**Hand-over note: tracked rover chassis kit with radio control**

I visited a supplier of school and hobby robotics. They need a small tracked rover, driven by hand-held radio, as a base for projects. Wheeled bases hang up on door sills and cables.

- **Volume:** 500 kits a year.
- **Use:** dry indoor rooms, hard floors and short carpet. It crosses 15 mm sills and turns on the spot with its full payload.
- **Payload:** 2.27 kg on a flat top deck.
- **Speed:** at least 0.6 m/s on the level with that payload.
- **Running time:** half an hour per charge, with a quarter of it spent turning.
- **Supply:** 12 V. The schools own chargers for 12 V nickel-metal hydride packs.
- **Size:** the rover goes into a storage tray 350 mm long, 310 mm wide and 140 mm high.
- **Ground clearance:** at least 25 mm.
- **Mass:** at most 3.2 kg with battery and transmitter.
- **Safety:** one switch stops everything, and the rover stops if it loses the radio. The radio needs type approval for the 2.4 GHz band.
- **Repair:** with hand tools. A damaged piece of track or drive tooth is replaced by itself.
- **Cost:** works cost at most 320 euros a kit, with tooling written off over three years.

It must take their accessories:

- On the front wall, three servo brackets side by side. Each needs an 8 mm hole with four 2.3 mm holes round it, opposite ones 16.7 mm apart. The brackets sit at 16.7 mm pitch.
- On the deck, a controller board with holes 68.6 x 50.8 mm apart, and an opening for its cables.
- Sunk in the deck, a standard servo: case 40.7 x 20 mm, 35 mm deep, holes 48 x 10 mm apart. It turns an arm whose base has holes 73 x 76.2 mm apart, centred on the servo's shaft, 10 mm from the middle of the case.

Many schools never fit the servo or the board, so the deck should stay closed until they do.

---

**1. Turning sets the torque**

I allow 2.6 kg for the rover. With the payload that is 4.87 kg, or 47.8 N.

- **Straight:** with drag at 15% of the weight, four driven sprockets share 7.2 N. At an effective radius of 51.9 mm that is 0.09 N m each.
- **Turn on the spot:** I take friction as 0.7 and the weight as standing at the sprockets, 95.2 mm fore and aft of the middle. The moment is 0.7 x 47.8 x 0.0952 = 3.2 N m. Tracks 227 mm apart need 14 N each, or 0.36 N m per sprocket with two driven on each side. With the drag it is 0.46 N m.
- **Sill:** a 15 mm edge under the front asks about 0.5 N m of each front sprocket.

**2. Four motors, no idlers**

One motor a side with an idler would need 0.91 N m in a turn, 57% of stall for a stock 37 mm gearmotor. It would also need idler axles and bearings. I put a gearmotor in each corner: 12 V, 152 rpm, 0.147 N m running, 1.6 N m and 3.8 A stalled. A turn then takes 29% of stall torque and about 1.1 A. That exceeds the running torque, so long turns heat the motors. With a quarter of the time spent turning, the r.m.s. torque is 0.24 N m, so motors with a higher running torque are needed.

Road wheels and suspension would help on rough ground. Indoors they only add pieces, so the lower run hangs free between its sprockets.

**3. A pinned track, sized by tray and clearance**

A one-piece rubber belt can't be mended, so the track is made of links at 27.2 mm pitch.

- Ten teeth would leave 21.6 mm under the floor screws. Fourteen would make the rover 142 mm high. Twelve give 30.5 mm and 125 mm.
- Seven straight links lie between the sprockets, 26 in the loop. Eight would fit the tray but raise the turning torque by a seventh. Nine would not fit.
- One turn moves the track 12 x 27.2 = 326 mm, so 152 rpm gives 0.83 m/s unloaded.

**4. The frame reaches inside the track loops**

Tracks standing 1 mm clear of the 203.2 mm frame would make it 313 mm wide, too much for the tray. A frame 32 mm narrower would leave at most 54 mm between the front motors, where the 59 mm driver board lies. So the tracks overlap the frame, and the rover is 281 mm wide over its pin caps. The price is that the upper runs cover the deck's edges and screws.

The floor is 169 mm wide. It drops out between the tracks with the electrics on it.

**5. Folded aluminium and polycarbonate**

Two side channels nest in two end channels, all of 1.52 mm aluminium 5052, which weigh about 0.33 kg. Steel of that gauge would add 0.64 kg and break the mass limit. Even 1 mm steel would leave only 40 g. A thousand side members a year don't pay for dies, so they are laser-cut and bent. Clinch nuts give the thin sheet its threads.

Deck and floor are 3.2 mm polycarbonate, which lets the radio signal in. As a plain strip between the flanges, the deck bends 1.2 mm under the payload at its middle. The slits round its openings may double that.

The cable window and servo opening are closed by knock-outs. Each hangs on four tabs of 1.0 x 0.5 mm, which shear at about 4 x 0.5 mm² x 40 MPa = 80 N, but bend across the 1.2 mm slits at about 25 N. The payload weighs 22 N, so they must be thicker. Their slits, the accessories' screw holes and two spare 6.35 mm holes would still leave the deck open. Two peel-off polyester films cover them, one over the board's openings and one over the servo's, so a school bares only what it uses.

**6. A stock shaft, held short**

- The motor has a 6 mm shaft, 21 mm long. Bolted straight to the wall, it would end 1.2 mm beyond the sprocket's outer face. A 9 mm aluminium seat sets it back.
- The seats slide 1 mm each way in the wall. That changes the track's path by 4 mm either way and replaces a sprung tensioner.
- The middle of the track is 16.4 mm beyond the motor's boss. With the loaded rover on two sprockets, 24 N x 16.4 mm = 394 N mm, or 19 MPa in the shaft. If the track jams, each stalled motor pulls with 31 N. One sprocket then carries up to 62 + 31 = 93 N from the track's two runs, which brings the bending stress to about 74 MPa. The gearhead's plain bush is the only bearing, and its wear needs a test.
- A hub fits the shaft, with a set screw on its flat. A 12 mm hexagon carries the torque on, and an M4 screw clamps metal to metal, so no plastic can creep under it.

**7. Sprockets from plates and small teeth**

A one-piece sprocket would be scrapped for one broken tooth. Two laser-cut polycarbonate plates hold twelve moulded nylon segments instead. With the track off, taking out one M2 screw lets a segment slide outward. This costs 48 screws and nuts a kit, in parts and labour.

Two teeth straddle a cross bar on each link. At stall the bar pushes with 1.6 / 0.0519 = 31 N. At the tip of a tooth that makes about 11 MPa halfway up it. The teeth narrow from 4.0 to 1.4 mm, which steers in a link that arrives off centre.

**8. Tooling goes where the count is**

The track takes 26,000 links a year. Milled at perhaps 4 euros each, they would use 208 of the 320 euros. The link is therefore moulded in polypropylene, with its rubber tread moulded on. The pins are cut nylon tube with bought push-in caps.

**9. One stop, and a supply plug that fits only its own socket**

Current runs from ten 1.6 Ah cells through a 10 A fuse and the rear switch to the driver. Each side's two motors share one H-bridge rated 12 A, against 7.6 A stalled. Each motor has a resettable fuse that holds 1.25 A.

The supply's board socket is male and the motors' are female. Each motor's leads are tied to its can and loop through the side bays, so the floor comes 100 mm clear before six plugs free it. No cable crosses a moving joint.

Charged at its own plug, the battery would need the deck's window knocked out, or the floor taken off each time, and a controller board over the window would have to come off first. So the rear wall has a charging socket for 5.5 x 2.1 mm plugs, wired between fuse and main switch. The fuse guards it, and with the switch off the charger feeds only the battery.

**Making**

- Laser and brake: side and end members, then anodised.
- Laser: floor and sprocket plates. Laser, then router for the slits: deck.
- Lathe, mill and drill jig: seats, hubs, hub adapters.
- Moulds: segments, links, treads.
- Saw: hinge pins, heat sinks from extruded section.
- Board shop: driver board.
- Bought: gearmotors, transmitter and receiver, battery, switch, fuse, connectors, deck films, fasteners.

Screws that touch polycarbonate have a nylon patch or a lock nut, because thread locker crazes it.

**Assembly**

1. Press the clinch nuts into the side members. Solder and tie the motor leads. Screw two motors on their seats to each side member, and stick the fuse holder on the left one.
2. Fit the switch and the charging socket in the rear member. Join the four members, screwing each corner in turn.
3. Load the floor with driver, receiver and battery, and screw it on. It squares the frame.
4. Plug up from above, then fit the deck and stick its two films on.
5. Lock the hubs on the shafts, build the sprockets and screw them on.
6. Pin the tracks together. Slide the motors apart until the upper run sags 10 mm, and tighten their screws through the sprockets' openings.
7. Bind the radio and set its failsafe to neutral.

**Check against the brief**

- **Volume:** not shown. The moulds must give 26,000 links and 24,000 segments a year; their cycle times are to be worked out.
- **Tray:** met. 316 mm long with the slots fully out, 281 wide, 125 high at the worst sprocket angle, in 350 x 310 x 140.
- **Clearance:** met, 30.5 mm under the floor screws against 25.
- **Mass:** met by estimate, 2.85 kg of 3.2.
- **Payload, 2.27 kg:** met by calculation for deck (2.4 MPa of about 60) and shafts (99 MPa with a jam's torsion, of about 235 for plain steel), but not for the knock-outs' tabs. Bush wear to be tested.
- **Speed:** about 0.78 m/s loaded, by estimate. To be tested.
- **Turning:** open. With friction of 1.0 on carpet, each motor takes about 1.5 A, over the 1.25 A that its fuse holds. A fuse that holds more, yet trips at stall, and motors with a higher running torque are needed, then a test.
- **Sills:** to be tested. The treads lead the frame by about 30 mm.
- **Half an hour:** to be tested. It allows 3.2 A on average, and I expect about 1.75 A plus idle losses.
- **12 V and chargers:** met for voltage and cell type; the chargers' plug and its polarity are to be confirmed. One that isn't 5.5 x 2.1 mm with plus inside needs an adapter lead, which the kit doesn't have. One with plus outside would fit, but charge the cells backwards, so the socket's lead needs a diode, which isn't in the model yet.
- **Accessories:** met. The front wall has the three bracket patterns, the deck the other holes, and a 35 mm servo clears the driver board by at least 4 mm. Its opening is only 0.1 mm longer than its case, so it needs a plus tolerance.
- **Closed deck:** met. The battery is charged through the rear wall, so both knock-outs stay shut, and the films cover the slits and holes until they are used.
- **Switch:** met, it cuts all four motors. **Loss of radio:** to be tested. **Type approval:** to be confirmed on the bought set.
- **Repair:** met for links and teeth. Each kit needs eight spare pin caps, as the barbs may not survive removal; they aren't in the parts list yet. The deck comes off only after the tracks.
- **Dry rooms:** met. The walls have open holes, so it must stay dry.
- **Cost:** not costed; to be done before release, with the moulds spread over 1,500 kits. Stock motors, a bought radio, untooled sheet parts and moulded links serve it.

design.py (build123d, millimetres) builds the pieces and their assembly, and ends with product, the parts list, where each made piece names the folder of its shop programs. Its other words: bodies: what moves as one, the first standing still; joins: how the copies of a body hold; joints: a tree, each at 0 in the pose drawn; loops: pins that close a linkage; couples: gears, screws, belts and cables; rolls: how it runs on the floor; cables: drawn only; order: each copy with the way it comes from, and how far; show: about six seconds of the product at work; along: threaded on before the wire is fixed; beside: lies by the product; wobbles: wheels off centre; carries: the load of its use; yearly: how many are made in a year; spec: the ratings, loads, sizes and flows of such a product; drives: what moves each axis; tools: tool points with their payload. Part 1 of 2:

FILE: design.py
"""Tracked rover kit with radio control: a box frame, four gearmotors, two link tracks and a transmitter."""

import functools
import math

from build123d import *


BOTTOM = (Align.CENTER, Align.CENTER, Align.MIN)
TOP = (Align.CENTER, Align.CENTER, Align.MAX)

# ---- Track link: x along the track, y across, z toward the sprocket, the pins on z = 0
PITCH = 27.2
LINKS = 26
TEETH = 12
TRACK_W = 50.8
RIBS = 6
RIB_PITCH = TRACK_W / RIBS
KNUCKLE_R = 4.4
KNUCKLE_GAP = 0.25
KNUCKLE_W = RIB_PITCH / 2 - KNUCKLE_GAP
LINK_FLOOR = 1.3
FLOOR_HALF = 9.0  # half the floor's length between the knuckles
RIB_T, RIB_BEVEL = 2.0, 0.4
RIB_STRAIGHT = 7.0  # the ribs run askew within this distance of the link's middle
BAR_FOOT, BAR_CREST, BAR_TOP = 3.6, 1.4, 3.5  # the cross bar that the sprocket drives
LINK_DRAFT = 0.75
PIN_HOLE, PIN_HOLE_DRAFT = 5.05, 0.5  # in the middle; it widens toward both edges
PIN_D, PIN_BORE = 4.76, 2.8  # 3/16 inch nylon tube
PIN_L = TRACK_W + 0.2
HOLE_SPAN = 27.0  # with the pins' play the loop is 709.5 long, which leaves 2.3 of slack
HINGE_BACK, HINGE_IN = 39, 125  # how far a free hinge bends, until tread or ribs meet
CAP_D, CAP_H = 7.0, 1.5
CAP_CORE_D, CAP_BARB_D, CAP_BARBS, CAP_BARB_PITCH = 2.4, 3.15, 3, 2.0

# ---- Tread
TREAD_T = 5.6
TREAD_SKIN = 1.2
BLOCK, BLOCK_CORNER = 4.9, 0.8  # side of a tread block at its foot
BLOCK_DRAFT = 3
EDGE_DRAFT = 1
FINGER_FOOT, FINGER_DRAFT = 3.7, 6
FINGER_END, FINGER_SLOPE = 13.2, 18

# ---- Sprocket: z along the axle, outward, the middle of the track on z = 0
TOOTH_ANGLE = 360 / TEETH
PITCH_APOTHEM = PITCH / 2 / math.tan(math.radians(TOOTH_ANGLE / 2))
PANEL_T = 3.2  # 1/8 inch polycarbonate, for panels and sprocket plates
PLATE_GAP = 6.4
PLATE_APOTHEM = 44.5
NOTCH_L, NOTCH_DEPTH = 20.0, 3.6
NOTCH_PLAY = 0.15
RIM_SCREW_R = 34.3
M2_CLEAR, SEGMENT_HOLE = 2.4, 2.2
PETAL = [(16.0, 0.7), (27.0, 4.0), (33.5, 1.6)]  # radius and half width at its tip, shoulder and end
PETAL_CORNER = 0.6
HUB_SCREW_CIRCLE = 15.9  # 5/8 inch hub pattern
HUB_SCREW_ANGLE = 15  # from a flat of the hexagon, which leaves the most metal
HUB_CLOCK = 15  # direction of the shaft's flat, the set screw and one flat of the hexagon
TOOTH_TIP = 52.2
SADDLE = PITCH_APOTHEM - BAR_TOP - 0.05  # between the two teeth, where the cross bar rests
TOOTH_FOOT, TOOTH_CREST = (1.1, 7.0), (2.9, 6.0)  # its two flanks, from the segment's middle
TOOTH_W, TOOTH_TIP_W, TOOTH_WAIST = 4.0, 1.4, 45.5  # from this radius its sides taper, and steer a link that comes in off centre
SEGMENT_BOSS_D = 6.0
SEGMENT_WEB_T, SEGMENT_WEB_L = 2.6, 15.0
SEGMENT_DRAFT = 1

# ---- Hub and adapter
HEX = 12.0  # 12 mm hexagon wheel drive
HEX_PLAY = 0.1
HEX_CORNER = 1.7  # the socket's inside radius; the hub's corners are turned off to clear it
HUB_D, HUB_L, HUB_HEX_L, HUB_COLLAR_D = 13.2, 16.9, 7.2, 15.5
HUB_SPIGOT_D, HUB_SPIGOT_L = 6.8, 4.2
HUB_NECK_D, HUB_NECK_L = 10.0, 4.0  # it reaches through the wall, for a longer hold on the shaft
SET_SCREW_Z = -10.0  # in the collar, where a key reaches it between wall and sprocket
ADAPTER_THREAD_L = 6.0
ADAPTER_D, ADAPTER_SPIGOT_D, ADAPTER_SPIGOT_L = 25.0, 21.8, 2.0
ADAPTER_NOSE_D, ADAPTER_WEB = 10.0, 1.4  # the nose passes through the outer plate, and is wider than the washer
SPIGOT_PLAY = 0.2
LEAD_IN = 0.4
SET_SCREW_L, WASHER_T = 5.0, 0.8

# ---- Gearmotor, 37 mm spur class: z along the shaft, the gearhead's face on z = 0
GEARHEAD_D, GEARHEAD_L = 37.0, 27.0
CAN_D, CAN_L = 34.5, 30.0
SHAFT_OFFSET = 7.0
SHAFT_D, SHAFT_L, SHAFT_FLAT, SHAFT_FLAT_L = 6.0, 21.0, 5.5, 12.0  # the class's stock shaft, from the face
BOSS_D, BOSS_L = 12.0, 6.0
MOTOR_SCREW_CIRCLE, MOTOR_HOLE_ANGLES = 31.0, range(0, 360, 60)
MOTOR_SCREW_ANGLES = (120, 180, 240)  # the three holes that a key reaches through the sprocket's petals
TAG_SPAN, TAG_L = 24.0, 5.0
MOTOR_THREAD_L = 6.0
TIE_W, TIE_T, TIE_Z = 2.5, 1.0, -45.0  # a cable tie round the can relieves the tags
SHAFT_INSIDE = 16.0
MOTOR_RPM, MOTOR_NM, STALL_NM = 152, 0.147, 1.6
VOLTS, STALL_AMPS = 12, 3.8

# ---- Motor seat
SEAT_T = 9.0  # sets the gearhead back, so that its shaft ends short of the centre screw
SEAT_SPIGOT_D, SEAT_SPIGOT_L = 16.0, 1.3
TAKE_UP = 1.0  # each seat slides so far each way in the wall's slots: together 4 of track, more or less

# ---- Frame
FRAME_L, FRAME_W, SIDE_H = 250.0, 203.2, 50.8
SHEET_T = 1.52  # 16 gauge
BEND_R = 1.6
NEST_PLAY = 0.5  # of a side member in an end member, for the scatter of their bends; the corner screws close it
END_H = SIDE_H + 2 * SHEET_T + NEST_PLAY
END_CHAMFER = 8.0
END_DEPTH = 21.5
SIDE_FLANGE = 27.0
SIDE_FLANGE_L = 230.0
SEAM = 0.4
SCREW_Y = 93.0
FLOOR_SCREW_Y = 80.0  # between the tracks
CORNER_SCREW_X, PANEL_SCREW_X = 110.0, 69.0
M3_CLEAR, CLINCH_HOLE = 3.4, 4.2
BRACKET_PITCH, BRACKET_BORE, BRACKET_HOLE = 16.7, 8.0, 2.3

# ---- Panels
PANEL_L, PANEL_W, PANEL_CORNER = 206.0, 197.0, 2.0
FLOOR_W = 169.0  # the bottom panel carries the electrics, and comes out between the tracks
SQUARE_HOLE = 3.2
CONTROLLER_X, CONTROLLER_HOLES = -43.5, (68.6, 50.8)  # 3.0 x 2.3 inch controller board
WINDOW, WINDOW_CORNER = (55.0, 28.5), 2.5
ARM_HOLES_X, ARM_HOLES_Y = (24.5, 97.5), 38.1
SERVO_X, SERVO, SERVO_HOLES, SERVO_HOLE = 71.0, (40.8, 20.4), (48.0, 10.0), 4.5  # standard servo, whose case is 40.7 x 20 at most
SERVO_KEY = (52.0, 2.2)  # for the ribs on its lugs
SPARE_HOLES, SPARE_HOLE = [(22.0, 64.0), (22.0, 77.0)], 6.35
KNOCKOUT_CUT = 1.2  # routed right through, as the laser takes no slit under 0.7 of the thickness
KNOCKOUT_TAB, KNOCKOUT_TAB_T = 1.0, 0.5  # four tabs hold each knock-out, and shear at 80 N together
SERVO_TAB_X = 15.0
FILM, FILM_T, FILM_X = (86.0, 168.0), 0.1, (CONTROLLER_X, 59.5)  # one film over the controller's openings, one over the servo's and the spare holes

# ---- Places
STRAIGHT_LINKS = (LINKS - TEETH) // 2
AXLE_X = STRAIGHT_LINKS * PITCH / 2
AXLE_Z = PITCH_APOTHEM + KNUCKLE_R + TREAD_T
TRACK_Y = 113.5
MOTOR_Y = FRAME_W / 2 - SHEET_T - SEAT_T  # the gearheads' faces
HUB_Y = TRACK_Y + PLATE_GAP / 2 - ADAPTER_WEB  # the hubs' shoulders
HUB_BORE_L = MOTOR_Y + SHAFT_L - (HUB_Y - HUB_L)  # the bore's floor stops on the shaft's end, which places the sprocket
PAYLOAD_KG = 2.27
FLOOR_Z = AXLE_Z - SIDE_H / 2  # upper face of the bottom panel
DECK_Z = AXLE_Z + SIDE_H / 2  # underside of the top panel

# ---- Electrics
BOARD, BOARD_T, BOARD_CORNER = (75.0, 59.0), 1.6, 2.0
BOARD_HOLES, BOARD_HOLE = (67.0, 51.0), 3.2
BOARD_X, SPACER_L = 48.0, 10.0
BOARD_Z = FLOOR_Z + SPACER_L
BOARD_TOP = BOARD_Z + BOARD_T
SOCKET_X, SOCKET_PITCH = -31.3, 8.5  # on the board, as are the next two lines
BRIDGE_AT = [(-8.0, -14.0), (-8.0, 14.0)]
SIGNAL_X, SIGNAL_Y = 33.5, (-16.0, 16.0)  # beside the room of a servo in the deck
HEADER, HEADER_WELL = (10.2, 5.1, 11.4), 9.0
XT30, XT30_POLES, XT30_KEY, XT30_WALL = (10.2, 5.2), 5.0, 1.6, 0.6  # XT30 connector: outline, pole spacing, the bevels that key it
XT30_MALE_H, XT30_FEMALE_H, XT30_NOSE, XT30_HOLE = 10.0, 6.5, 5.5, 1.8
BRIDGE_BODY = (16.0, 17.2, 2.3)  # MultiPowerSO-30
SINK_W, SINK_L, SINK_H, SINK_BASE, SINK_FIN, SINK_FINS = 16.0, 20.0, 10.0, 2.0, 1.2, 5
CELL_D, CELL_L, CELLS_IN_ROW = 17.0, 28.7, 5  # high-rate 2/3 A cells, in five sticks of two
PACK_L, PACK_W, PACK_H = 2 * CELL_L, CELLS_IN_ROW * CELL_D, CELL_D
BATTERY_X = -36.0
STRAP_W, STRAP_T, STRAP_SPAN = 12.0, 1.2, 28.0
STRAP_SLOT = (14.0, 3.4)
GRIP, GRIP_T = (50.0, 50.0), 2.0  # hook-and-loop pad, which keeps the pack from sliding out of its straps
TAPE_T = 1.0
RECEIVER, RECEIVER_AT = (41.5, 21.5, 11.5), (38.0, -60.0)
RECEIVER_PINS_X, PIN_PITCH, RECEIVER_WELL = 13.0, 2.54, 5.0  # servo plugs, three pins at 0.1 inch
SERVO_PLUG, PLUG_GRIP = (7.8, 2.4, 14.0), 0.04
CONNECTOR, POLE_SPAN = (22.0, 14.0, 10.0), 6.0
CONNECTOR_AT = (BATTERY_X + STRAP_SPAN / 2, 0)  # on the front strap, under the deck's window
PLUG_OUT, PLUG_IN = 12.0, 10.0
FUSE_HOLDER, FUSE_AT = (30.0, 12.0, 14.0), (-12.0, 81.0)  # on the left side member's lower flange
SWITCH_BODY, SWITCH_BUSH_D, SWITCH_BUSH_L = (15.0, 28.5, 17.0), 12.0, 10.0  # standard toggle, M12 x 0.75 bush
SWITCH_KEYWAY, SWITCH_PLAY = (1.8, 1.0), 0.3  # the keyway's width and depth
SWITCH_TAG_SPAN, SWITCH_TAG_L, SWITCH_LEVER_L, SWITCH_THROW = 20.0, 9.0, 17.5, 26
SWITCH_NUT_FLATS, SWITCH_NUT_T = 14.0, 2.5
CHARGE_AT, CHARGE_HOLE = (26.0, -9.0), 11.3  # charging socket in the rear wall: y, and height from the axles, clear of switch and bracket holes
CHARGE_HEAD_D, CHARGE_HEAD_T, CHARGE_BUSH_D, CHARGE_BUSH_L = 14.0, 2.0, 11.0, 12.0
CHARGE_BORE_D, CHARGE_BORE_L, CHARGE_PIN_D = 6.2, 11.0, 2.1
CHARGE_TAG_SPAN, CHARGE_TAG_L, CHARGE_NUT_FLATS, CHARGE_NUT_T = 7.0, 6.0, 14.0, 2.5
MOTOR_WIRE, POWER_WIRE, SIGNAL_WIRE = 1.8, 2.5, 1.1  # over the insulation: 20, 16 and 26 AWG

# ---- Transmitter: x to its right, y up its face, the face on z = 0, the origin between the sticks
# Round its right half: the edge of the flat face (x, y), and the rim (x, y, depth)
PAD_ROWS = [((0, 17), (0, 26, 16)), ((14, 17), (15, 26, 16)), ((24, 18), (24, 27, 16)), ((32, 19.5), (32, 29, 16)), ((41, 20), (41, 29.5, 16)),
            ((47.5, 19), (49.5, 28, 16)), ((53.5, 15.5), (57, 24, 16)), ((58, 9.5), (64.5, 16, 16)), ((61, 0), (71.5, 3, 17)), ((61.5, -10), (77, -13.5, 18)),
            ((62, -20), (81, -31, 19)), ((64, -29), (82.5, -45, 20)), ((65, -36), (81, -56.5, 20)), ((65, -40), (76.5, -64.5, 20)), ((63.5, -41), (69, -67.5, 20)),
            ((60.5, -38), (60.5, -64.5, 20)), ((56, -31), (53, -57, 19)), ((50.5, -24), (45.5, -47.5, 18)), ((43, -20), (38.5, -40, 17)), ((32, -18.5), (30.5, -36.5, 16)),
            ((19, -18), (19.5, -35, 16)), ((0, -18), (0, -35, 16))]
PAD_T, PAD_WEDGE, PAD_SEAM = 41.0, 11, 18.0  # between the sticks; the back slopes, thinnest at the grips
STICK_X, WELL_D, WELL_WINDOW = 41.5, 35.0, (25.4, 18.4)
WELL_RIM, WELL_DEPTH = 1.8, 4.5
DRUM_R, DRUM_Z = 11.0, -12.0
BALL_R, BALL_Z = 6.8, 3.0  # from the drum's axis
STICK_TIP_D, STICK_TIP_FROM, STICK_TIP_TO = 9.0, 15.0, 29.0  # from the drum's axis
THROTTLE_DOWN, STICK_SIDEWAYS = 29, 25
STICK_SCREW_L = 3.0
POWER_KEY_Y, POWER_KEY_D, KEY_D, KEY_DISH = -5.0, 9.6, 5.4, 0.3
WINDOW_LIP, DRUM_TICKS, DRUM_TICK_ANGLE = 0.8, 11, 15
TRIM_KEYS = [((17.0, -2.8, 90), (18.8, -13.3, 270), 1.0), ((30.5, -22.0, 180), (40.8, -23.0, 0), 2.4)]  # a pair of keys (x, y, arrow), and the depth of their dish
LAMP_Y, LAMP_X, LAMP_PITCH = 12.6, -3.8, 3.6
PAD_AT, PAD_TURN, PAD_LEAN = (190.0, -174.0), 44, 30


def tan(degrees):
    return math.tan(math.radians(degrees))


def polar(r, degrees):
    return r * math.cos(math.radians(degrees)), r * math.sin(math.radians(degrees))


# ================================================================ Track

KNUCKLE_Y = [(k + 0.25) * RIB_PITCH - TRACK_W / 2 for k in range(RIBS)]  # at the link's -x end; the other end is this turned round


def floor_plan(inset=0.0):
    """The link's floor: a strip across the track, with a tongue under each knuckle."""
    with BuildSketch() as plan:
        Rectangle(2 * (FLOOR_HALF - inset), TRACK_W - KNUCKLE_GAP - 2 * inset)
        with Locations(*[(s * -PITCH / 4, s * y) for s in (1, -1) for y in KNUCKLE_Y]):
            Rectangle(PITCH / 2 - 2 * inset, KNUCKLE_W - 2 * inset)
    return plan.sketch


def knuckle_lane(reach):
    """The drafted slab that a knuckle is cut from, reaching so far past its pin."""
    with BuildPart() as lane:
        with BuildSketch(Plane.XY.offset(-KNUCKLE_R)):
            with Locations(((KNUCKLE_R + 0.1 - reach) / 2, 0)):
                Rectangle(KNUCKLE_R + 0.1 + reach, KNUCKLE_W)
        extrude(amount=2 * KNUCKLE_R + 1, taper=LINK_DRAFT)
    return lane.part


KNUCKLE_PLACES = [Rot(0, 0, turn) * Pos(-PITCH / 2, y, 0) for turn in (0, 180) for y in KNUCKLE_Y]


@functools.cache
def link_blank():
    """The link without its pin holes."""
    with BuildPart() as knuckle:
        with BuildSketch(Plane.XZ):
            Circle(KNUCKLE_R)
            Polygon((0, -KNUCKLE_R), (KNUCKLE_R + 0.1, -KNUCKLE_R), (KNUCKLE_R, 0), (0, 0), align=None)
        extrude(amount=KNUCKLE_W, both=True)
        add(knuckle_lane(KNUCKLE_R + 1), mode=Mode.INTERSECT)
    skew = KNUCKLE_GAP / 2 + RIB_T / 2 + 0.1
    spine = [(-PITCH / 2, -skew), (-RIB_STRAIGHT, -skew), (RIB_STRAIGHT, skew), (PITCH / 2, skew)]
    with BuildPart() as rib:
        with BuildSketch(Plane.XY.offset(-KNUCKLE_R)):
            Polygon(*[(x, y - RIB_T / 2) for x, y in spine], *[(x, y + RIB_T / 2) for x, y in spine[::-1]], align=None)
        extrude(amount=2 * KNUCKLE_R, taper=LINK_DRAFT)
        chamfer([e for e in rib.edges().group_by(Axis.Z)[-1] if e.length > RIB_T], RIB_BEVEL)
    with BuildPart() as link:
        extrude(Plane.XY.offset(-KNUCKLE_R) * floor_plan(), amount=LINK_FLOOR, taper=LINK_DRAFT)
        with Locations(*KNUCKLE_PLACES):
            add(knuckle.part)
        with GridLocations(0, RIB_PITCH, 1, RIBS):
            add(rib.part)
        with BuildSketch(Plane.XY.offset(LINK_FLOOR - KNUCKLE_R)):
            Rectangle(BAR_FOOT, TRACK_W - 0.6)
        with BuildSketch(Plane.XY.offset(BAR_TOP)):
            Rectangle(BAR_CREST, TRACK_W - 1.2)
        loft()
    return link.part


def pin_cores(length):
    """Half of both pin holes, from the middle toward -y."""
    with BuildPart() as cores:
        with GridLocations(HOLE_SPAN, 0, 2, 1):
            Cone(PIN_HOLE / 2, PIN_HOLE / 2 + length * tan(PIN_HOLE_DRAFT), length, align=BOTTOM, rotation=(90, 0, 0))
    return cores.part


def make_link():
    with BuildPart() as link:
        add(link_blank())
        with Locations(Rot(0, 0, 0), Rot(0, 0, 180)):
            add(pin_cores(TRACK_W / 2), mode=Mode.SUBTRACT)
    return link.part


@functools.cache
def make_tread():
    """Four rows of square blocks at 45 degrees, and a bevelled finger on each knuckle."""
    foot = Plane.XY.offset(-KNUCKLE_R - TREAD_SKIN)
    high = TREAD_T - TREAD_SKIN
    row = RIB_PITCH / 2
    with BuildPart() as finger:
        with BuildSketch(foot):
            point, half = 1.5 * row + 0.7, FINGER_FOOT / 2
            Polygon((-point, 0), (-point - half, half), (-FINGER_END, half), (-FINGER_END, -half), (-point - half, -half), align=None)
        extrude(amount=high, dir=(0, 0, -1), taper=FINGER_DRAFT)
        split(bisect_by=Plane((-FINGER_END, 0, foot.origin.Z), z_dir=(1, 0, tan(FINGER_SLOPE))))
    with BuildPart() as blocks:
        with BuildSketch(foot):
            with Locations(*[(s * x * row, s * y) for s in (1, -1) for x in (-0.5, 1.5) for y in KNUCKLE_Y]):
                RectangleRounded(BLOCK, BLOCK, BLOCK_CORNER, rotation=45)
        extrude(amount=high, dir=(0, 0, -1), taper=BLOCK_DRAFT)
        with BuildSketch(foot):
            Rectangle(2 * FLOOR_HALF - 0.3, TRACK_W - KNUCKLE_GAP - 0.3)
        extrude(amount=high, dir=(0, 0, -1), taper=BLOCK_DRAFT, mode=Mode.INTERSECT)
    with BuildPart() as tread:
        extrude(Plane.XY.offset(-KNUCKLE_R) * floor_plan(0.05), amount=TREAD_SKIN, dir=(0, 0, -1), taper=EDGE_DRAFT)
        add(blocks.part)
        with Locations(*[Rot(0, 0, turn) * Pos(0, y, 0) for turn in (0, 180) for y in KNUCKLE_Y]):
            add(finger.part)
    return tread.part


def make_hinge_pin():
    with BuildPart() as pin:
        Cylinder(PIN_D / 2, PIN_L)
        Cylinder(PIN_BORE / 2, PIN_L, mode=Mode.SUBTRACT)
    return pin.part


def make_pin_cap():
    """Nylon push rivet, whose barbs fold back in the pin's bore; its head bears on z = 0."""
    with BuildPart() as cap:
        Cylinder(CAP_D / 2, CAP_H, align=BOTTOM)
        fillet(cap.edges().sort_by(Axis.Z)[-1], 0.9)
        Cylinder(CAP_CORE_D / 2, CAP_BARBS * CAP_BARB_PITCH + 1, align=TOP)
        with Locations(*[(0, 0, -CAP_BARB_PITCH * (k + 1)) for k in range(CAP_BARBS)]):
            Cone(CAP_CORE_D / 2, CAP_BARB_D / 2, 1, align=TOP)
    return cap.part


# ================================================================ Sprocket

HUB_SCREWS = [HUB_SCREW_ANGLE + 90 * k for k in range(4)]


def plate_plan():
    """Twelve sides, each notched for a segment, with a screw hole under each and a petal between."""
    with BuildSketch() as petal:
        Polygon(*[(r, -w) for r, w in PETAL], *PETAL[::-1], align=None)
        fillet(petal.vertices(), PETAL_CORNER)
    with BuildSketch() as plan:
        RegularPolygon(PLATE_APOTHEM, TEETH, major_radius=False, rotation=TOOTH_ANGLE / 2)
        with PolarLocations(PLATE_APOTHEM, TEETH):
            Rectangle(2 * NOTCH_DEPTH, NOTCH_L, mode=Mode.SUBTRACT)
        with PolarLocations(RIM_SCREW_R, TEETH):
            Circle(M2_CLEAR / 2, mode=Mode.SUBTRACT)
        with PolarLocations(0, TEETH, start_angle=TOOTH_ANGLE / 2):
            add(petal.sketch, mode=Mode.SUBTRACT)
    return plan.sketch


def make_outer_plate():
    with BuildPart() as plate:
        with BuildSketch():
            add(plate_plan())
            Circle((ADAPTER_NOSE_D + SPIGOT_PLAY) / 2, mode=Mode.SUBTRACT)
            with PolarLocations(HUB_SCREW_CIRCLE / 2, 4, start_angle=HUB_CLOCK + HUB_SCREW_ANGLE):
                Circle(M2_CLEAR / 2, mode=Mode.SUBTRACT)
        extrude(amount=PANEL_T)
    return plate.part


def make_inner_plate():
    with BuildPart() as plate:
        with BuildSketch():
            add(plate_plan())
            Circle((ADAPTER_SPIGOT_D + SPIGOT_PLAY) / 2, mode=Mode.SUBTRACT)
        extrude(amount=PANEL_T)
    return plate.part


@functools.cache
def make_segment():
    """One side of the sprocket: x is the radius. Two teeth straddle a link's cross bar; the lips lie in the plates' notches."""
    root = PLATE_APOTHEM - NOTCH_DEPTH + NOTCH_PLAY
    side = lambda r: r * tan(TOOTH_ANGLE / 2) - NOTCH_PLAY
    with BuildPart() as segment:
        with BuildSketch():
            Polygon((root, -side(root)), (PLATE_APOTHEM, -side(PLATE_APOTHEM)), (PLATE_APOTHEM, side(PLATE_APOTHEM)), (root, side(root)), align=None)
            with Locations((RIM_SCREW_R, 0)):
                Circle(SEGMENT_BOSS_D / 2)
        extrude(amount=PLATE_GAP / 2, taper=SEGMENT_DRAFT)
        with BuildSketch():
            with Locations(((root + PLATE_APOTHEM) / 2, 0)):
                Rectangle(PLATE_APOTHEM - root, NOTCH_L - 2 * NOTCH_PLAY)
        extrude(amount=PLATE_GAP / 2 + PANEL_T, taper=SEGMENT_DRAFT)
        with BuildSketch():
            Polygon((RIM_SCREW_R, -2), (root + 1, -SEGMENT_WEB_L / 2), (root + 1, SEGMENT_WEB_L / 2), (RIM_SCREW_R, 2), align=None)
        extrude(amount=SEGMENT_WEB_T / 2, taper=SEGMENT_DRAFT)
        with BuildSketch() as teeth:
            under = PLATE_APOTHEM - 1
            Polygon((under, 0), (SADDLE, 0), (SADDLE, TOOTH_FOOT[0]), (TOOTH_TIP, TOOTH_CREST[0]), (TOOTH_TIP, TOOTH_CREST[1]), (under, TOOTH_FOOT[1]), align=None)
            fillet(teeth.vertices().group_by(Axis.X)[-1], 0.6)
            mirror(about=Plane.XZ)
        extrude(amount=TOOTH_W / 2, taper=SEGMENT_DRAFT)
        with BuildSketch(Plane.XZ):
            Polygon((TOOTH_WAIST, TOOTH_W / 2), (TOOTH_TIP, TOOTH_TIP_W / 2), (TOOTH_TIP + 1, TOOTH_TIP_W / 2), (TOOTH_TIP + 1, TOOTH_W), (TOOTH_WAIST, TOOTH_W), align=None)
        extrude(amount=NOTCH_L / 2, both=True, mode=Mode.SUBTRACT)
        mirror(about=Plane.XY)
        with Locations((RIM_SCREW_R, 0)):
            Cylinder(SEGMENT_HOLE / 2, PLATE_GAP, mode=Mode.SUBTRACT)
    return segment.part


def make_adapter():
    """Spaces the plates at the middle and takes the hub's hexagon. The centre screw clamps its nose and web to the hub's shoulder,
    and no plastic. The face for the outer plate is z = 0"""
    length, flats = PLATE_GAP + ADAPTER_SPIGOT_L, HEX + HEX_PLAY
    with BuildPart() as adapter:
        Cylinder(ADAPTER_D / 2, PLATE_GAP, align=TOP)
        Cylinder(ADAPTER_SPIGOT_D / 2, length, align=TOP)
        Cylinder(ADAPTER_NOSE_D / 2, PANEL_T, align=BOTTOM)
        ends = adapter.edges().filter_by(GeomType.CIRCLE).sort_by(Axis.Z)
        chamfer([ends[0], ends[-1]], LEAD_IN)
        Cylinder((HUB_SPIGOT_D + SPIGOT_PLAY) / 2, 2 * length, mode=Mode.SUBTRACT)
        with BuildSketch(Plane.XY.offset(-ADAPTER_WEB)) as socket:
            RegularPolygon(flats / 2, 6, major_radius=False, rotation=30)
            fillet(socket.vertices(), HEX_CORNER)
        extrude(amount=-length, mode=Mode.SUBTRACT)
        with Locations((0, 0, -length)):
            Cone(flats / 2 + LEAD_IN, flats / 2 - 1, LEAD_IN + 1, align=BOTTOM, mode=Mode.SUBTRACT)
        with PolarLocations(HUB_SCREW_CIRCLE / 2, 4, start_angle=HUB_SCREW_ANGLE):
            Cylinder(2 / 2, ADAPTER_THREAD_L, align=TOP, mode=Mode.SUBTRACT)  # M2
            Cylinder(1.6 / 2, length, align=TOP, mode=Mode.SUBTRACT)
    return adapter.part


def make_hub():
    """6 mm bore with a flat floor, 12 mm hexagon, M4 in the end; the shoulder is z = 0 and the set screw lies along +x"""
    bore, bore_end, collar_end = SHAFT_D / 2, HUB_BORE_L - HUB_L, HUB_NECK_L - HUB_L
    with BuildPart() as hub:
        with BuildSketch(Plane.XZ):
            Polygon((2, HUB_SPIGOT_L), (2, bore_end), (bore, bore_end), (bore, LEAD_IN - HUB_L), (bore + LEAD_IN, -HUB_L),
                    (HUB_NECK_D / 2 - LEAD_IN, -HUB_L), (HUB_NECK_D / 2, LEAD_IN - HUB_L), (HUB_NECK_D / 2, collar_end),
                    (HUB_COLLAR_D / 2 - LEAD_IN, collar_end), (HUB_COLLAR_D / 2, collar_end + LEAD_IN), (HUB_COLLAR_D / 2, -HUB_HEX_L), (HUB_D / 2, -HUB_HEX_L),
                    (HUB_D / 2, -1), (HUB_D / 2 - 1, 0), (HUB_SPIGOT_D / 2, 0),
                    (HUB_SPIGOT_D / 2, HUB_SPIGOT_L - LEAD_IN), (HUB_SPIGOT_D / 2 - LEAD_IN, HUB_SPIGOT_L), align=None)
        revolve(axis=Axis.Z)
        with BuildSketch():
            Circle(HUB_D)
            RegularPolygon(HEX / 2, 6, major_radius=False, rotation=30, mode=Mode.SUBTRACT)
        extrude(amount=-HUB_HEX_L, mode=Mode.SUBTRACT)
        with Locations(Pos(0, 0, SET_SCREW_Z) * Rot(0, 90, 0)):
            Cylinder(3 / 2, HEX, align=BOTTOM, mode=Mode.SUBTRACT)  # M3
    return hub.part


# ================================================================ Gearmotor, bought

MOTOR_HOLES = {a: (polar(MOTOR_SCREW_CIRCLE / 2, a)[0] - SHAFT_OFFSET, polar(MOTOR_SCREW_CIRCLE / 2, a)[1]) for a in MOTOR_HOLE_ANGLES}
MOTOR_SCREWS = [MOTOR_HOLES[a] for a in MOTOR_SCREW_ANGLES]
MOTOR_L = GEARHEAD_L + CAN_L


def make_gearmotor():
    with BuildPart() as motor:
        with Locations((-SHAFT_OFFSET, 0)):
            Cylinder(GEARHEAD_D / 2, GEARHEAD_L, align=TOP)
            Cylinder(CAN_D / 2, MOTOR_L, align=TOP)
        chamfer(motor.edges().filter_by(GeomType.CIRCLE).sort_by(Axis.Z)[-1], 0.5)
        fillet(motor.edges().filter_by(GeomType.CIRCLE).sort_by(Axis.Z)[0], 1.5)
        with Locations((-SHAFT_OFFSET, 0, -MOTOR_L)):
            Cylinder(5, 2.5, align=TOP)  # rear bush
            with GridLocations(0, TAG_SPAN, 1, 2):
                Box(2.8, 0.6, TAG_L, align=TOP)  # solder tags
        Cylinder(BOSS_D / 2, BOSS_L, align=BOTTOM)
        chamfer(motor.edges().filter_by(GeomType.CIRCLE).sort_by(Axis.Z)[-1], LEAD_IN)
        with Locations((0, 0, BOSS_L)):
            Cylinder(SHAFT_D / 2 + 0.02, BOSS_L + SHAFT_INSIDE, align=TOP, mode=Mode.SUBTRACT)  # sintered bush
        with Locations((0, 0, -5)):
            Cylinder(SHAFT_D / 2 + 3.2, 4.2, align=TOP, mode=Mode.SUBTRACT)  # room of the output gear
        with Locations(*MOTOR_HOLES.values()):
            Cylinder(1.5, MOTOR_THREAD_L, align=TOP, mode=Mode.SUBTRACT)
    return motor.part


def make_motor_shaft():
    """The gearmotor's output shaft; its flat faces +x."""
    with BuildPart() as shaft:
        with Locations((0, 0, SHAFT_L)):
            Cylinder(SHAFT_D / 2 - 0.01, SHAFT_L + SHAFT_INSIDE - 0.2, align=TOP)
        chamfer(shaft.edges().sort_by(Axis.Z)[-1], LEAD_IN)
        with Locations((0, 0, -5.1)):
            Cylinder(SHAFT_D / 2 + 3, 4, align=TOP)  # output gear
        with Locations((SHAFT_FLAT, 0, SHAFT_L - SHAFT_FLAT_L)):
            Box(SHAFT_D, SHAFT_D, SHAFT_L, align=BOTTOM, mode=Mode.SUBTRACT)
    return shaft.part


# ================================================================ Frame

def make_motor_seat():
    """Between gearhead and wall: its bore takes the motor's boss, and its spigot slides in the wall's slot. The gearhead's face is z = 0"""
    with BuildPart() as seat:
        with Locations((-SHAFT_OFFSET, 0)):
            Cylinder(GEARHEAD_D / 2, SEAT_T, align=BOTTOM)
        Cylinder(SEAT_SPIGOT_D / 2, SEAT_T + SEAT_SPIGOT_L, align=BOTTOM)
        chamfer(seat.edges().sort_by(Axis.Z)[-1], LEAD_IN)
        Cylinder((BOSS_D + SPIGOT_PLAY) / 2, SEAT_T + SEAT_SPIGOT_L, align=BOTTOM, mode=Mode.SUBTRACT)
        with Locations(*MOTOR_SCREWS):
            Cylinder(M3_CLEAR / 2, SEAT_T, align=BOTTOM, mode=Mode.SUBTRACT)
    return seat.part


def bracket_group():
    with BuildSketch() as group:
        with GridLocations(BRACKET_PITCH, 0, 3, 1):
            Circle(BRACKET_BORE / 2)
        with GridLocations(BRACKET_PITCH, BRACKET_PITCH, 3, 2):
            Circle(BRACKET_HOLE / 2)
        with GridLocations(BRACKET_PITCH, 0, 4, 1):
            Circle(BRACKET_HOLE / 2)
    return group.sketch


def side_web():
    """The side member's wall, shaped at its ends to close the end members, with slots for the motor seats."""
    half_l, half_h = FRAME_L / 2 - SHEET_T - SEAM, SIDE_H / 2 - BEND_R - SHEET_T
    cut = END_CHAMFER - (END_H / 2 - half_h) + SHEET_T * math.sqrt(2) - SHEET_T + SEAM
    with BuildSketch() as web:
        Rectangle(2 * half_l, 2 * half_h)
        chamfer(web.vertices(), cut)
        add(bracket_group(), mode=Mode.SUBTRACT)
        with Locations(Pos(AXLE_X, 0), Rot(0, 0, 180) * Pos(AXLE_X, 0)):
            SlotCenterToCenter(2 * TAKE_UP, SEAT_SPIGOT_D + SPIGOT_PLAY, mode=Mode.SUBTRACT)
            with Locations(*MOTOR_SCREWS):
                SlotCenterToCenter(2 * TAKE_UP, M3_CLEAR, mode=Mode.SUBTRACT)
    return web.sketch


# The nuts of a side member's upper (1) and lower (-1) flange: x, and y in the rover
CLINCH_AT = {up: [(e * x, y) for e in (-1, 1) for x, y in ((CORNER_SCREW_X, SCREW_Y), (PANEL_SCREW_X, panel_y))] for up, panel_y in ((1, SCREW_Y), (-1, FLOOR_SCREW_Y))}


def make_side_member():
    """A channel: x along the rover, the wall's outer face on z = 0, the flanges toward +z."""
    with BuildPart() as side:
        extrude(side_web(), amount=SHEET_T)
        with BuildSketch(Plane.YZ) as section:
            with Locations((0, SIDE_FLANGE)):
                RectangleRounded(SIDE_H, 2 * SIDE_FLANGE, BEND_R + SHEET_T)
                RectangleRounded(SIDE_H - 2 * SHEET_T, 2 * (SIDE_FLANGE - SHEET_T), BEND_R, mode=Mode.SUBTRACT)
                Rectangle(SIDE_H, 2 * SIDE_FLANGE, align=(Align.CENTER, Align.MIN), mode=Mode.SUBTRACT)
            Rectangle(SIDE_H - 2 * (BEND_R + SHEET_T), 2 * SIDE_FLANGE, mode=Mode.SUBTRACT)
        extrude(amount=SIDE_FLANGE_L / 2, both=True)
        for up, nuts in CLINCH_AT.items():
            with BuildSketch(Plane.XZ):
                with Locations(*[(x, FRAME_W / 2 - y) for x, y in nuts]):
                    Circle(CLINCH_HOLE / 2)
            extrude(amount=SIDE_H, dir=(0, up, 0), mode=Mode.SUBTRACT)
    return side.part


def end_channel(wall_holes):
    """A channel with bevelled edges, four bends of 45 degrees: x across the rover, the wall's outer face on z = 0."""

    def outline(inset, radius):
        h, c = END_H / 2 - inset, END_CHAMFER - inset * (2 - math.sqrt(2))
        with BuildSketch() as shape:
            Polygon((c - h, inset), (h - c, inset), (h, inset + c), (h, END_DEPTH), (-h, END_DEPTH), (-h, inset + c), align=None)
            fillet([v for v in shape.vertices() if v.Y < END_DEPTH - 1], radius)
        return shape.sketch

    with BuildPart() as end:
        with BuildSketch(Plane.YZ):
            add(outline(0, BEND_R + SHEET_T))
            add(outline(SHEET_T, BEND_R), mode=Mode.SUBTRACT)
        extrude(amount=FRAME_W / 2, both=True)
        extrude(wall_holes, amount=SHEET_T, dir=(0, 0, 1), mode=Mode.SUBTRACT)
        with BuildSketch(Plane.XZ):
            with Locations(*[(s * SCREW_Y, FRAME_L / 2 - CORNER_SCREW_X) for s in (-1, 1)]):
                Circle(M3_CLEAR / 2)
        extrude(amount=END_H, both=True, mode=Mode.SUBTRACT)
    return end.part


def make_end_member():
    return end_channel(bracket_group())


def rear_holes():
    """The middle hole is opened for the switch, and a key stops it turning"""
    with BuildSketch() as holes:
        add(bracket_group())
        Circle((SWITCH_BUSH_D + SWITCH_PLAY) / 2)
        with Locations(CHARGE_AT):
            Circle(CHARGE_HOLE / 2)  # for the charging socket
        with Locations((SWITCH_BUSH_D / 2, 0)):
            Rectangle(2 * SWITCH_KEYWAY[1] - SWITCH_PLAY, SWITCH_KEYWAY[0] - SWITCH_PLAY, mode=Mode.SUBTRACT)
    return holes.sketch


def make_rear_member():
    return end_channel(rear_holes())


def panel_plan(width, screw_y):
    with BuildSketch() as plan:
        RectangleRounded(PANEL_L, width, PANEL_CORNER)
        with GridLocations(2 * PANEL_SCREW_X, 2 * screw_y, 2, 2):
            Circle(M3_CLEAR / 2, mode=Mode.SUBTRACT)
    return plan.sketch


def knockout_cuts():
    """Slits round the cable window and the servo opening."""
    with BuildSketch() as cuts:
        with Locations((CONTROLLER_X, 0)):
            RectangleRounded(*WINDOW, WINDOW_CORNER)
            RectangleRounded(*[v - 2 * KNOCKOUT_CUT for v in WINDOW], WINDOW_CORNER - KNOCKOUT_CUT, mode=Mode.SUBTRACT)
        with Locations((SERVO_X, 0)):
            RectangleRounded(*SERVO, KNOCKOUT_CUT / 2)
            RectangleRounded(*SERVO_KEY, KNOCKOUT_CUT / 2)
            Rectangle(*[v - 2 * KNOCKOUT_CUT for v in SERVO], mode=Mode.SUBTRACT)
    return cuts.sketch


def knockout_tabs():
    """Bridges over the slits, flush with the deck: one in each side of the window, two in each long side of the servo opening."""
    with BuildSketch() as tabs:
        with Locations((CONTROLLER_X, 0)):
            Rectangle(WINDOW[0] + 1, KNOCKOUT_TAB)
            Rectangle(KNOCKOUT_TAB, WINDOW[1] + 1)
        with Locations((SERVO_X - SERVO_TAB_X, 0), (SERVO_X + SERVO_TAB_X, 0)):
            Rectangle(KNOCKOUT_TAB, SERVO[1] + 1)
    return tabs.sketch


def deck_plan():
    with BuildSketch() as plan:
        add(panel_plan(PANEL_W, SCREW_Y))
        with Locations((CONTROLLER_X, 0)):
            with GridLocations(*CONTROLLER_HOLES, 2, 2):
                Rectangle(SQUARE_HOLE, SQUARE_HOLE, rotation=45, mode=Mode.SUBTRACT)
        with Locations(*[(x, s * ARM_HOLES_Y) for x in ARM_HOLES_X for s in (-1, 1)]):
            Rectangle(SQUARE_HOLE, SQUARE_HOLE, rotation=45, mode=Mode.SUBTRACT)
        with Locations((SERVO_X, 0)):
            with GridLocations(*SERVO_HOLES, 2, 2):
                Circle(SERVO_HOLE / 2, mode=Mode.SUBTRACT)
        with Locations(*SPARE_HOLES):
            Circle(SPARE_HOLE / 2, mode=Mode.SUBTRACT)
    return plan.sketch


def make_top_panel():
    with BuildPart() as panel:
        extrude(deck_plan(), amount=PANEL_T, dir=(0, 0, 1))
        extrude(knockout_cuts(), amount=PANEL_T, dir=(0, 0, 1), mode=Mode.SUBTRACT)
        extrude(Plane.XY.offset(PANEL_T) * knockout_tabs(), amount=KNOCKOUT_TAB_T, dir=(0, 0, -1))
    return panel.part


def make_bottom_panel():
    with BuildPart() as panel:
        with BuildSketch():
            add(panel_plan(FLOOR_W, FLOOR_SCREW_Y))
            with Locations((BOARD_X, 0)):
                with GridLocations(*BOARD_HOLES, 2, 2):
                    Circle(M3_CLEAR / 2, mode=Mode.SUBTRACT)
            with Locations((BATTERY_X, 0)):
                with GridLocations(STRAP_SPAN, PACK_W + STRAP_SLOT[1], 2, 2):
                    SlotOverall(STRAP_SLOT[0] + STRAP_SLOT[1], STRAP_SLOT[1], mode=Mode.SUBTRACT)
        extrude(amount=PANEL_T)
    return panel.part


# ================================================================ Electrics

def make_driver_board():
    with BuildPart() as board:
        with BuildSketch():
            RectangleRounded(*BOARD, BOARD_CORNER)
            with GridLocations(*BOARD_HOLES, 2, 2):
                Circle(BOARD_HOLE / 2, mode=Mode.SUBTRACT)
            with Locations((SOCKET_X, 0)):
                with GridLocations(XT30_POLES, SOCKET_PITCH, 2, 5):
                    Circle(XT30_HOLE / 2, mode=Mode.SUBTRACT)
        extrude(amount=BOARD_T)
    return board.part


def xt30_outline(inset=0.0):
    """The poles lie along x; the bevelled end, at +x, is the minus pole."""
    with BuildSketch() as outline:
        Rectangle(*[v - 2 * inset for v in XT30])
        chamfer(outline.vertices().group_by(Axis.X)[-1], XT30_KEY - inset / 2)
    return outline.sketch


def make_xt30_male():
    """A shroud round two pins; its solder side is z = 0."""
    with BuildPart() as male:
        extrude(xt30_outline(), amount=XT30_MALE_H)
        extrude(Plane.XY.offset(XT30_MALE_H) * xt30_outline(XT30_WALL + PLUG_GRIP / 2), amount=-XT30_NOSE, mode=Mode.SUBTRACT)
        with GridLocations(XT30_POLES, 0, 2, 1):
            Cylinder(1, XT30_MALE_H - 1, align=BOTTOM)
    return male.part


def make_xt30_female():
    """A nose with two sleeves; its solder side is z = 0."""
    with BuildPart() as female:
        extrude(xt30_outline(), amount=XT30_FEMALE_H)
        extrude(xt30_outline(XT30_WALL), amount=XT30_FEMALE_H + XT30_NOSE)
        chamfer(female.edges().group_by(Axis.Z)[-1], 0.3)
        with Locations((0, 0, XT30_FEMALE_H)):
            with GridLocations(XT30_POLES, 0, 2, 1):
                Cylinder(1, XT30_NOSE, align=BOTTOM, mode=Mode.SUBTRACT)
    return female.part


def make_bridge_chip():
    with BuildPart() as chip:
        Box(*BRIDGE_BODY, align=BOTTOM)
        with GridLocations(0, 1.0, 1, 15):
            Box(BRIDGE_BODY[0] + 3, 0.45, 0.3, align=BOTTOM)
    return chip.part


def sink_outline():
    """The heat sink's extruded section: a base and five fins."""
    step = (SINK_W - SINK_FIN) / (SINK_FINS - 1)
    corners = [(SINK_W / 2, 0), (-SINK_W / 2, 0)]
    for k in range(SINK_FINS):
        x = k * step - SINK_W / 2
        corners += [(x, SINK_BASE)] * (k > 0) + [(x, SINK_H), (x + SINK_FIN, SINK_H)] + [(x + SINK_FIN, SINK_BASE)] * (k < SINK_FINS - 1)
    return corners[::-1]


def make_heat_sink():
    with BuildPart() as sink:
        with BuildSketch(Plane.XZ):
            Polygon(*sink_outline(), align=None)
        extrude(amount=SINK_L / 2, both=True)
    return sink.part


def make_spacer():
    """Hexagon spacer, M3 at both ends."""
    with BuildPart() as spacer:
        with BuildSketch():
            RegularPolygon(5.5 / 2, 6, major_radius=False)
            Circle(3 / 2, mode=Mode.SUBTRACT)
        extrude(amount=SPACER_L)
    return spacer.part


def make_battery():
    """Ten cells in shrink sleeve; the cells lie along x."""
    with BuildPart() as pack:
        with BuildSketch(Plane.YZ):
            with Locations((0, PACK_H / 2)):
                with GridLocations(CELL_D, 0, CELLS_IN_ROW, 1):
                    Circle(CELL_D / 2)
                Rectangle(PACK_W - CELL_D, PACK_H - 2.5)
            Rectangle(PACK_W - CELL_D, CELL_D / 2, align=(Align.CENTER, Align.MIN))  # a card under the sleeve
        extrude(amount=PACK_L / 2, both=True)
    return pack.part


def make_strap():
    """Hook-and-loop strap round the battery and the floor beneath it."""
    with BuildPart() as strap:
        with BuildSketch(Plane.YZ) as loop:
            for grow, mode in ((STRAP_T, Mode.ADD), (0, Mode.SUBTRACT)):
                with BuildSketch(mode=mode) as outline:
                    with Locations((0, (PACK_H + GRIP_T - PANEL_T) / 2)):
                        Rectangle(PACK_W + 2 * grow, PACK_H + GRIP_T + PANEL_T + 2 * grow)
                    fillet(outline.vertices().group_by(Axis.Y)[-1], CELL_D / 2 + grow)
        extrude(amount=STRAP_W / 2, both=True)
    return strap.part


def make_tape(length, width, thickness=TAPE_T):
    with BuildPart() as tape:
        Box(length, width, thickness, align=BOTTOM)
    return tape.part


LEAD_OFFSET = math.sqrt((CAN_D / 2 + MOTOR_WIRE / 2 + 0.4) ** 2 - (TAG_SPAN / 2) ** 2)  # where a motor's two leads lie on its can


def make_cable_tie():
    """Round a motor's can and its two leads."""
    with BuildPart() as tie:
        with BuildSketch():
            for grow, mode in ((TIE_T, Mode.ADD), (0, Mode.SUBTRACT)):
                with BuildSketch(mode=mode):
                    Circle(CAN_D / 2 + grow)
                    with Locations(*[(-LEAD_OFFSET, s * TAG_SPAN / 2) for s in (1, -1)]):
                        Circle(MOTOR_WIRE / 2 + 0.6 + grow)
            with Locations((CAN_D / 2, 0)):
                Rectangle(3.5, 4.5, align=(Align.MIN, Align.CENTER))  # its head
        extrude(amount=TIE_W / 2, both=True)
    return tie.part


def make_servo_header():
    """Shrouded, for one servo plug."""
    with BuildPart() as header:
        Box(*HEADER, align=BOTTOM)
        with Locations((0, 0, HEADER[2])):
            Box(SERVO_PLUG[0], SERVO_PLUG[1] - PLUG_GRIP, HEADER_WELL, align=TOP, mode=Mode.SUBTRACT)
    return header.part


def make_receiver():
    """Eight servo sockets lie side by side in a well at one end."""
    with BuildPart() as receiver:
        Box(*RECEIVER, align=BOTTOM)
        fillet(receiver.edges().filter_by(Axis.Z), 1.5)
        with Locations((RECEIVER_PINS_X, 0, RECEIVER[2])):
            with GridLocations(0, PIN_PITCH, 1, 8):
                Box(SERVO_PLUG[0], SERVO_PLUG[1] - PLUG_GRIP, RECEIVER_WELL, align=TOP, mode=Mode.SUBTRACT)
    return receiver.part


def make_servo_plug():
    with BuildPart() as plug:
        Box(*SERVO_PLUG, align=BOTTOM)
        chamfer(plug.edges().filter_by(Axis.Z).group_by(Axis.Y)[-1], 0.6)  # its key
    return plug.part


def plug_nose():
    """The battery plug's key: one square pole and one round."""
    with BuildSketch(Plane.YZ) as nose:
        with Locations((POLE_SPAN / 2, CONNECTOR[2] / 2)):
            Rectangle(5, 5)
        with Locations((-POLE_SPAN / 2, CONNECTOR[2] / 2)):
            Circle(2.5)
    return nose.sketch


def make_battery_socket():
    """Its mouth is x = 0, and faces -x."""
    with BuildPart() as socket:
        Box(*CONNECTOR, align=(Align.MIN, Align.CENTER, Align.MIN))
        extrude(plug_nose(), amount=PLUG_IN, mode=Mode.SUBTRACT)
    return socket.part


def make_battery_plug():
    with BuildPart() as plug:
        with Locations((0, 0, CONNECTOR[2] / 2)):
            Box(PLUG_OUT, CONNECTOR[1] - 1, CONNECTOR[2] - 2, align=(Align.MAX, Align.CENTER, Align.CENTER))
        extrude(plug_nose(), amount=PLUG_IN)
    return plug.part


def make_fuse_holder():
    with BuildPart() as holder:
        Box(*FUSE_HOLDER, align=BOTTOM)
        fillet(holder.edges().filter_by(Axis.Z), 3)
        with Locations((0, 0, FUSE_HOLDER[2])):
            Box(19, 5.2, 6, align=BOTTOM)  # the blade fuse's head
    return holder.part


SWITCH_PIVOT = SWITCH_BUSH_L - 4


def make_switch():
    """Toggle switch with two 6.3 mm tabs; its shoulder is z = 0 and its bush points to +z."""
    with BuildPart() as switch:
        Box(*SWITCH_BODY, align=TOP)
        Cylinder(SWITCH_BUSH_D / 2, SWITCH_BUSH_L, align=BOTTOM)
        with Locations((0, SWITCH_BUSH_D / 2)):
            Box(SWITCH_KEYWAY[0], 2 * SWITCH_KEYWAY[1], SWITCH_BUSH_L, align=BOTTOM, mode=Mode.SUBTRACT)
        with Locations((0, 0, -SWITCH_BODY[2])):
            with GridLocations(0, SWITCH_TAG_SPAN, 1, 2):
                Box(6.3, 0.8, SWITCH_TAG_L, align=TOP)
        with Locations((0, 0, SWITCH_PIVOT)):
            Sphere(3.55, mode=Mode.SUBTRACT)
            Cone(2.4, 3.6, SWITCH_BUSH_L - SWITCH_PIVOT, align=BOTTOM, mode=Mode.SUBTRACT)
    return switch.part


def make_charging_socket():
    """For a 5.5 x 2.1 mm plug; its head's seat is z = 0 and its bush points to +z."""
    with BuildPart() as socket:
        Cylinder(CHARGE_HEAD_D / 2, CHARGE_HEAD_T, align=TOP)
        Cylinder(CHARGE_BUSH_D / 2, CHARGE_BUSH_L, align=BOTTOM)
        with Locations((0, 0, -CHARGE_HEAD_T)):
            Cylinder(CHARGE_BORE_D / 2, CHARGE_BORE_L, align=BOTTOM, mode=Mode.SUBTRACT)
        with Locations((0, 0, CHARGE_BUSH_L)):
            Cylinder(CHARGE_PIN_D / 2, CHARGE_BUSH_L + CHARGE_HEAD_T - 1, align=TOP)  # the live pin ends short of the mouth
            with GridLocations(CHARGE_TAG_SPAN, 0, 2, 1):
                Box(0.6, 2.4, CHARGE_TAG_L, align=BOTTOM)
    return socket.part


def make_switch_lever():
    with BuildPart() as lever:
        Sphere(3.5)
        Cone(1.8, 2.9, SWITCH_BUSH_L - SWITCH_PIVOT + SWITCH_LEVER_L, align=BOTTOM)
        fillet(lever.edges().sort_by(Axis.Z)[-1], 2.4)
    return lever.part


# ================================================================ Transmitter, bought

@functools.cache
def pad_body():
    """Lofted from the flat face, out over the rim, to the flat back."""
    rows = PAD_ROWS + [((-fx, fy), (-x, y, depth)) for (fx, fy), (x, y, depth) in PAD_ROWS[-2:0:-1]]

    def ring(degrees):
        down, out = polar(1, degrees)
        points = [Vector(fx + (x - fx) * out, fy + (y - fy) * out, down * (depth if down > 0 else PAD_T + fy * tan(PAD_WEDGE) - depth) - depth)
                  for (fx, fy), (x, y, depth) in rows]
        return Wire([Edge.make_spline(points, periodic=True, parameters=list(range(len(points) + 1)))])

    return Solid.make_loft([ring(a) for a in range(0, 181, 15)])


def make_transmitter_front():
    with BuildPart() as case:
        add(pad_body())
        split(bisect_by=Plane.XY.offset(-PAD_SEAM))
        with BuildPart(mode=Mode.PRIVATE) as well:
            with BuildSketch(Plane.YZ):
                half = WELL_WINDOW[1] / 2 + 1
                Polygon((-WELL_D / 2, 1), (-WELL_D / 2, -WELL_RIM), (-half, -WELL_DEPTH), (half, -WELL_DEPTH), (WELL_D / 2, -WELL_RIM), (WELL_D / 2, 1), align=None)
            extrude(amount=WELL_D, both=True)
            Cylinder(WELL_D / 2 - 0.8, 3 * WELL_DEPTH, mode=Mode.INTERSECT)
            Cylinder(WELL_D / 2, WELL_RIM + 1)
            with Locations((0, 0, WINDOW_LIP - WELL_DEPTH)):
                Box(*[v + 2 * WINDOW_LIP for v in WELL_WINDOW], WELL_DEPTH, align=TOP, mode=Mode.SUBTRACT)  # a lip round the window
            Box(*WELL_WINDOW, -2 * DRUM_Z)
            with Locations(Pos(0, 0, DRUM_Z) * Rot(0, 90, 0)):
                Cylinder(DRUM_R + 0.2, WELL_WINDOW[0])
                Cylinder(2.05, WELL_WINDOW[0] + 4)
        with GridLocations(2 * STICK_X, 0, 2, 1):
            add(well.part, mode=Mode.SUBTRACT)
        with Locations((0, POWER_KEY_Y)):
            Cylinder(6.2, 3, mode=Mode.SUBTRACT)
        for (x0, y0, _), (x1, y1, _), depth in TRIM_KEYS:
            with BuildSketch(Plane.XY.offset(-depth)):
                for s in (1, -1):
                    SlotCenterPoint((s * (x0 + x1) / 2, (y0 + y1) / 2), (s * x0, y0), KEY_D + 2.2)
            extrude(amount=depth + 1, mode=Mode.SUBTRACT)
        with BuildSketch(Plane.XY.offset(-1.5)):
            with Locations(*[(LAMP_X + k * LAMP_PITCH, LAMP_Y) for k in range(4)]):
                Circle(0.6)
            with Locations((LAMP_X - 4.4, LAMP_Y)):
                RectangleRounded(2.2, 1.5, 0.4)
        extrude(amount=2, mode=Mode.SUBTRACT)
        with BuildSketch(Plane.XY.offset(-13)):
            with Locations((0, -32.2)):
                RectangleRounded(20, 2.4, 1)  # slot for a strap
        extrude(amount=13, mode=Mode.SUBTRACT)
        with BuildPart(mode=Mode.PRIVATE) as shoulder:
            Box(14, 6, 7)
            fillet(shoulder.edges(), 1.2)
        with Locations(*[Pos(s * (STICK_X + 1), 27.4, -13.5) * Rot(0, 0, -s * 7) for s in (1, -1)]):
            add(shoulder.part)
    return case.part

def make_transmitter_back():
    with BuildPart() as case:
        add(pad_body())
        split(bisect_by=Plane.XY.offset(-PAD_SEAM), keep=Keep.BOTTOM)
        with Locations(*[Pos(s * STICK_X, 0, DRUM_Z) * Rot(0, 90, 0) for s in (1, -1)]):
            Cylinder(DRUM_R + 0.2, WELL_WINDOW[0], mode=Mode.SUBTRACT)
    return case.part


def key_blank(d, high):
    with BuildPart() as key:
        Cylinder(d / 2, high, align=BOTTOM)
        fillet(key.edges().sort_by(Axis.Z)[-1], 0.5)
        with Locations((0, 0, high)):
            Cylinder(0.36 * d, KEY_DISH, align=TOP, mode=Mode.SUBTRACT)
    return key.part


def make_power_key():
    """A raised ring and bar stand in its dish."""
    high = 2.2
    with BuildPart() as key:
        add(key_blank(POWER_KEY_D, high))
        with BuildSketch(Plane.XY.offset(high)):
            Circle(2.8)
            Circle(2.3, mode=Mode.SUBTRACT)
            Rectangle(0.5, 3.4)
        extrude(amount=-KEY_DISH)
    return key.part


def make_trim_key():
    """A raised arrow in its dish points to +x."""
    high = 1.8
    with BuildPart() as key:
        add(key_blank(KEY_D, high))
        with BuildSketch(Plane.XY.offset(high)):
            Polygon((1.1, 0), (-0.3, 1.4), (-0.7, 1.0), (0.3, 0), (-0.7, -1.0), (-0.3, -1.4), align=None)
        extrude(amount=-KEY_DISH)
    return key.part


def make_gimbal():
    """The drum that turns about x, with ticks in its rims and a socket for the stick."""
    length = WELL_WINDOW[0] - 0.4
    with BuildPart() as gimbal:
        Cylinder(DRUM_R - 0.6, length, rotation=(0, 90, 0))
        with GridLocations(length - 1.6, 0, 2, 1):
            Cylinder(DRUM_R, 1.6, rotation=(0, 90, 0))
        with Locations(*[Rot((k - DRUM_TICKS // 2) * DRUM_TICK_ANGLE, 0, 0) * Pos(0, 0, DRUM_R) for k in range(DRUM_TICKS)]):
            Box(length, 0.5, 0.8, mode=Mode.SUBTRACT)
        Cylinder(2, length + 4, rotation=(0, 90, 0))
        with BuildSketch(Plane.XY.offset(4)):
            SlotOverall(20.5, 14)
        extrude(amount=DRUM_R, mode=Mode.SUBTRACT)
        with Locations((0, 0, BALL_Z)):
            Sphere(BALL_R + 0.1, mode=Mode.SUBTRACT)
    return gimbal.part


def make_stick():
    """Its ball, with two crossed grooves, turns about y in the drum."""
    with BuildPart() as stick:
        with Locations((0, 0, BALL_Z)):
            Sphere(BALL_R)
            with Locations(Rot(90, 0, 0), Rot(0, 90, 0)):
                add(make_washer(2 * BALL_R - 0.6, 2 * BALL_R + 1, 0.4).moved(Pos(0, 0, -0.2)), mode=Mode.SUBTRACT)
        Cylinder(2.6, STICK_TIP_FROM - 3, align=BOTTOM)
        Cylinder(1.5, STICK_TIP_TO - 0.5 - STICK_SCREW_L, align=BOTTOM)
    return stick.part


def make_stick_tip():
    """Knurled, with a toothed crown."""
    r = STICK_TIP_D / 2
    with BuildPart() as tip:
        with BuildSketch(Plane.XZ):
            rings = [(r - 0.4 * (k % 2), STICK_TIP_FROM + 3 + k) for k in range(9)]
            Polygon((1.5, STICK_TIP_FROM - 3), (2.8, STICK_TIP_FROM - 3), (2.8, STICK_TIP_FROM), *rings, (r - 0.3, STICK_TIP_TO), (1.5, STICK_TIP_TO - 0.8), align=None)
        revolve(axis=Axis.Z)
        with BuildSketch(Plane.XY.offset(STICK_TIP_TO - 1.8)):
            with PolarLocations(0, 10):
                Polygon((2.2, 0), (r + 0.5, -1.1), (r + 0.5, 1.1), align=None)
        extrude(amount=2, mode=Mode.SUBTRACT)
        with BuildSketch(Plane.XY.offset(STICK_TIP_FROM)):
            with PolarLocations(r, 20):
                Rectangle(0.45, 0.45, rotation=45)
        extrude(amount=STICK_TIP_TO - STICK_TIP_FROM - 2.5, mode=Mode.SUBTRACT)
    return tip.part


# ================================================================ Standard parts

def make_cap_screw(length):
    """ISO 4762, M2."""
    d, head, key = 2.0, 3.8, 1.5
    with BuildPart() as screw:
        Cylinder(head / 2, d, align=BOTTOM)
        Cylinder(d / 2, length, align=TOP)
        ends = screw.edges().filter_by(GeomType.CIRCLE).sort_by(Axis.Z)
        chamfer([ends[0], ends[-1]], 0.1 * d)
        with BuildSketch(Plane.XY.offset(d)):
            RegularPolygon(key / 2, 6, major_radius=False)
        extrude(amount=-0.55 * d, mode=Mode.SUBTRACT)
    return screw.part


def make_button_screw(d, length):
    """ISO 7380, or ISO 7045 with a cross recess for M4."""
    head, high, rim, top = {3: (5.7, 1.65, 0.25, 2.6), 4: (8.0, 3.1, 1.3, 4.9)}[d]
    with BuildPart() as screw:
        with BuildSketch(Plane.XZ):
            with BuildLine():
                Polyline((top / 2, high), (0, high), (0, -length), (0.39 * d, -length), (d / 2, 0.12 * d - length), (d / 2, 0), (head / 2, 0), (head / 2, rim))
                RadiusArc((head / 2, rim), (top / 2, high), -0.55 * head)
            make_face()
        revolve(axis=Axis.Z)
        with BuildSketch(Plane.XY.offset(high)):
            if d == 4:
                Rectangle(4.4, 1.0)
                Rectangle(1.0, 4.4)
            else:
                RegularPolygon(1.0, 6, major_radius=False)
        extrude(amount=-0.62 * high, mode=Mode.SUBTRACT)
    return screw.part


def make_set_screw(length):
    """ISO 4026, M3."""
    with BuildPart() as screw:
        Cylinder(3 / 2, length, align=TOP)
        chamfer(screw.edges().sort_by(Axis.Z)[0], 0.35)
        with BuildSketch():
            RegularPolygon(0.75, 6, major_radius=False)
        extrude(amount=-1.2, mode=Mode.SUBTRACT)
    return screw.part
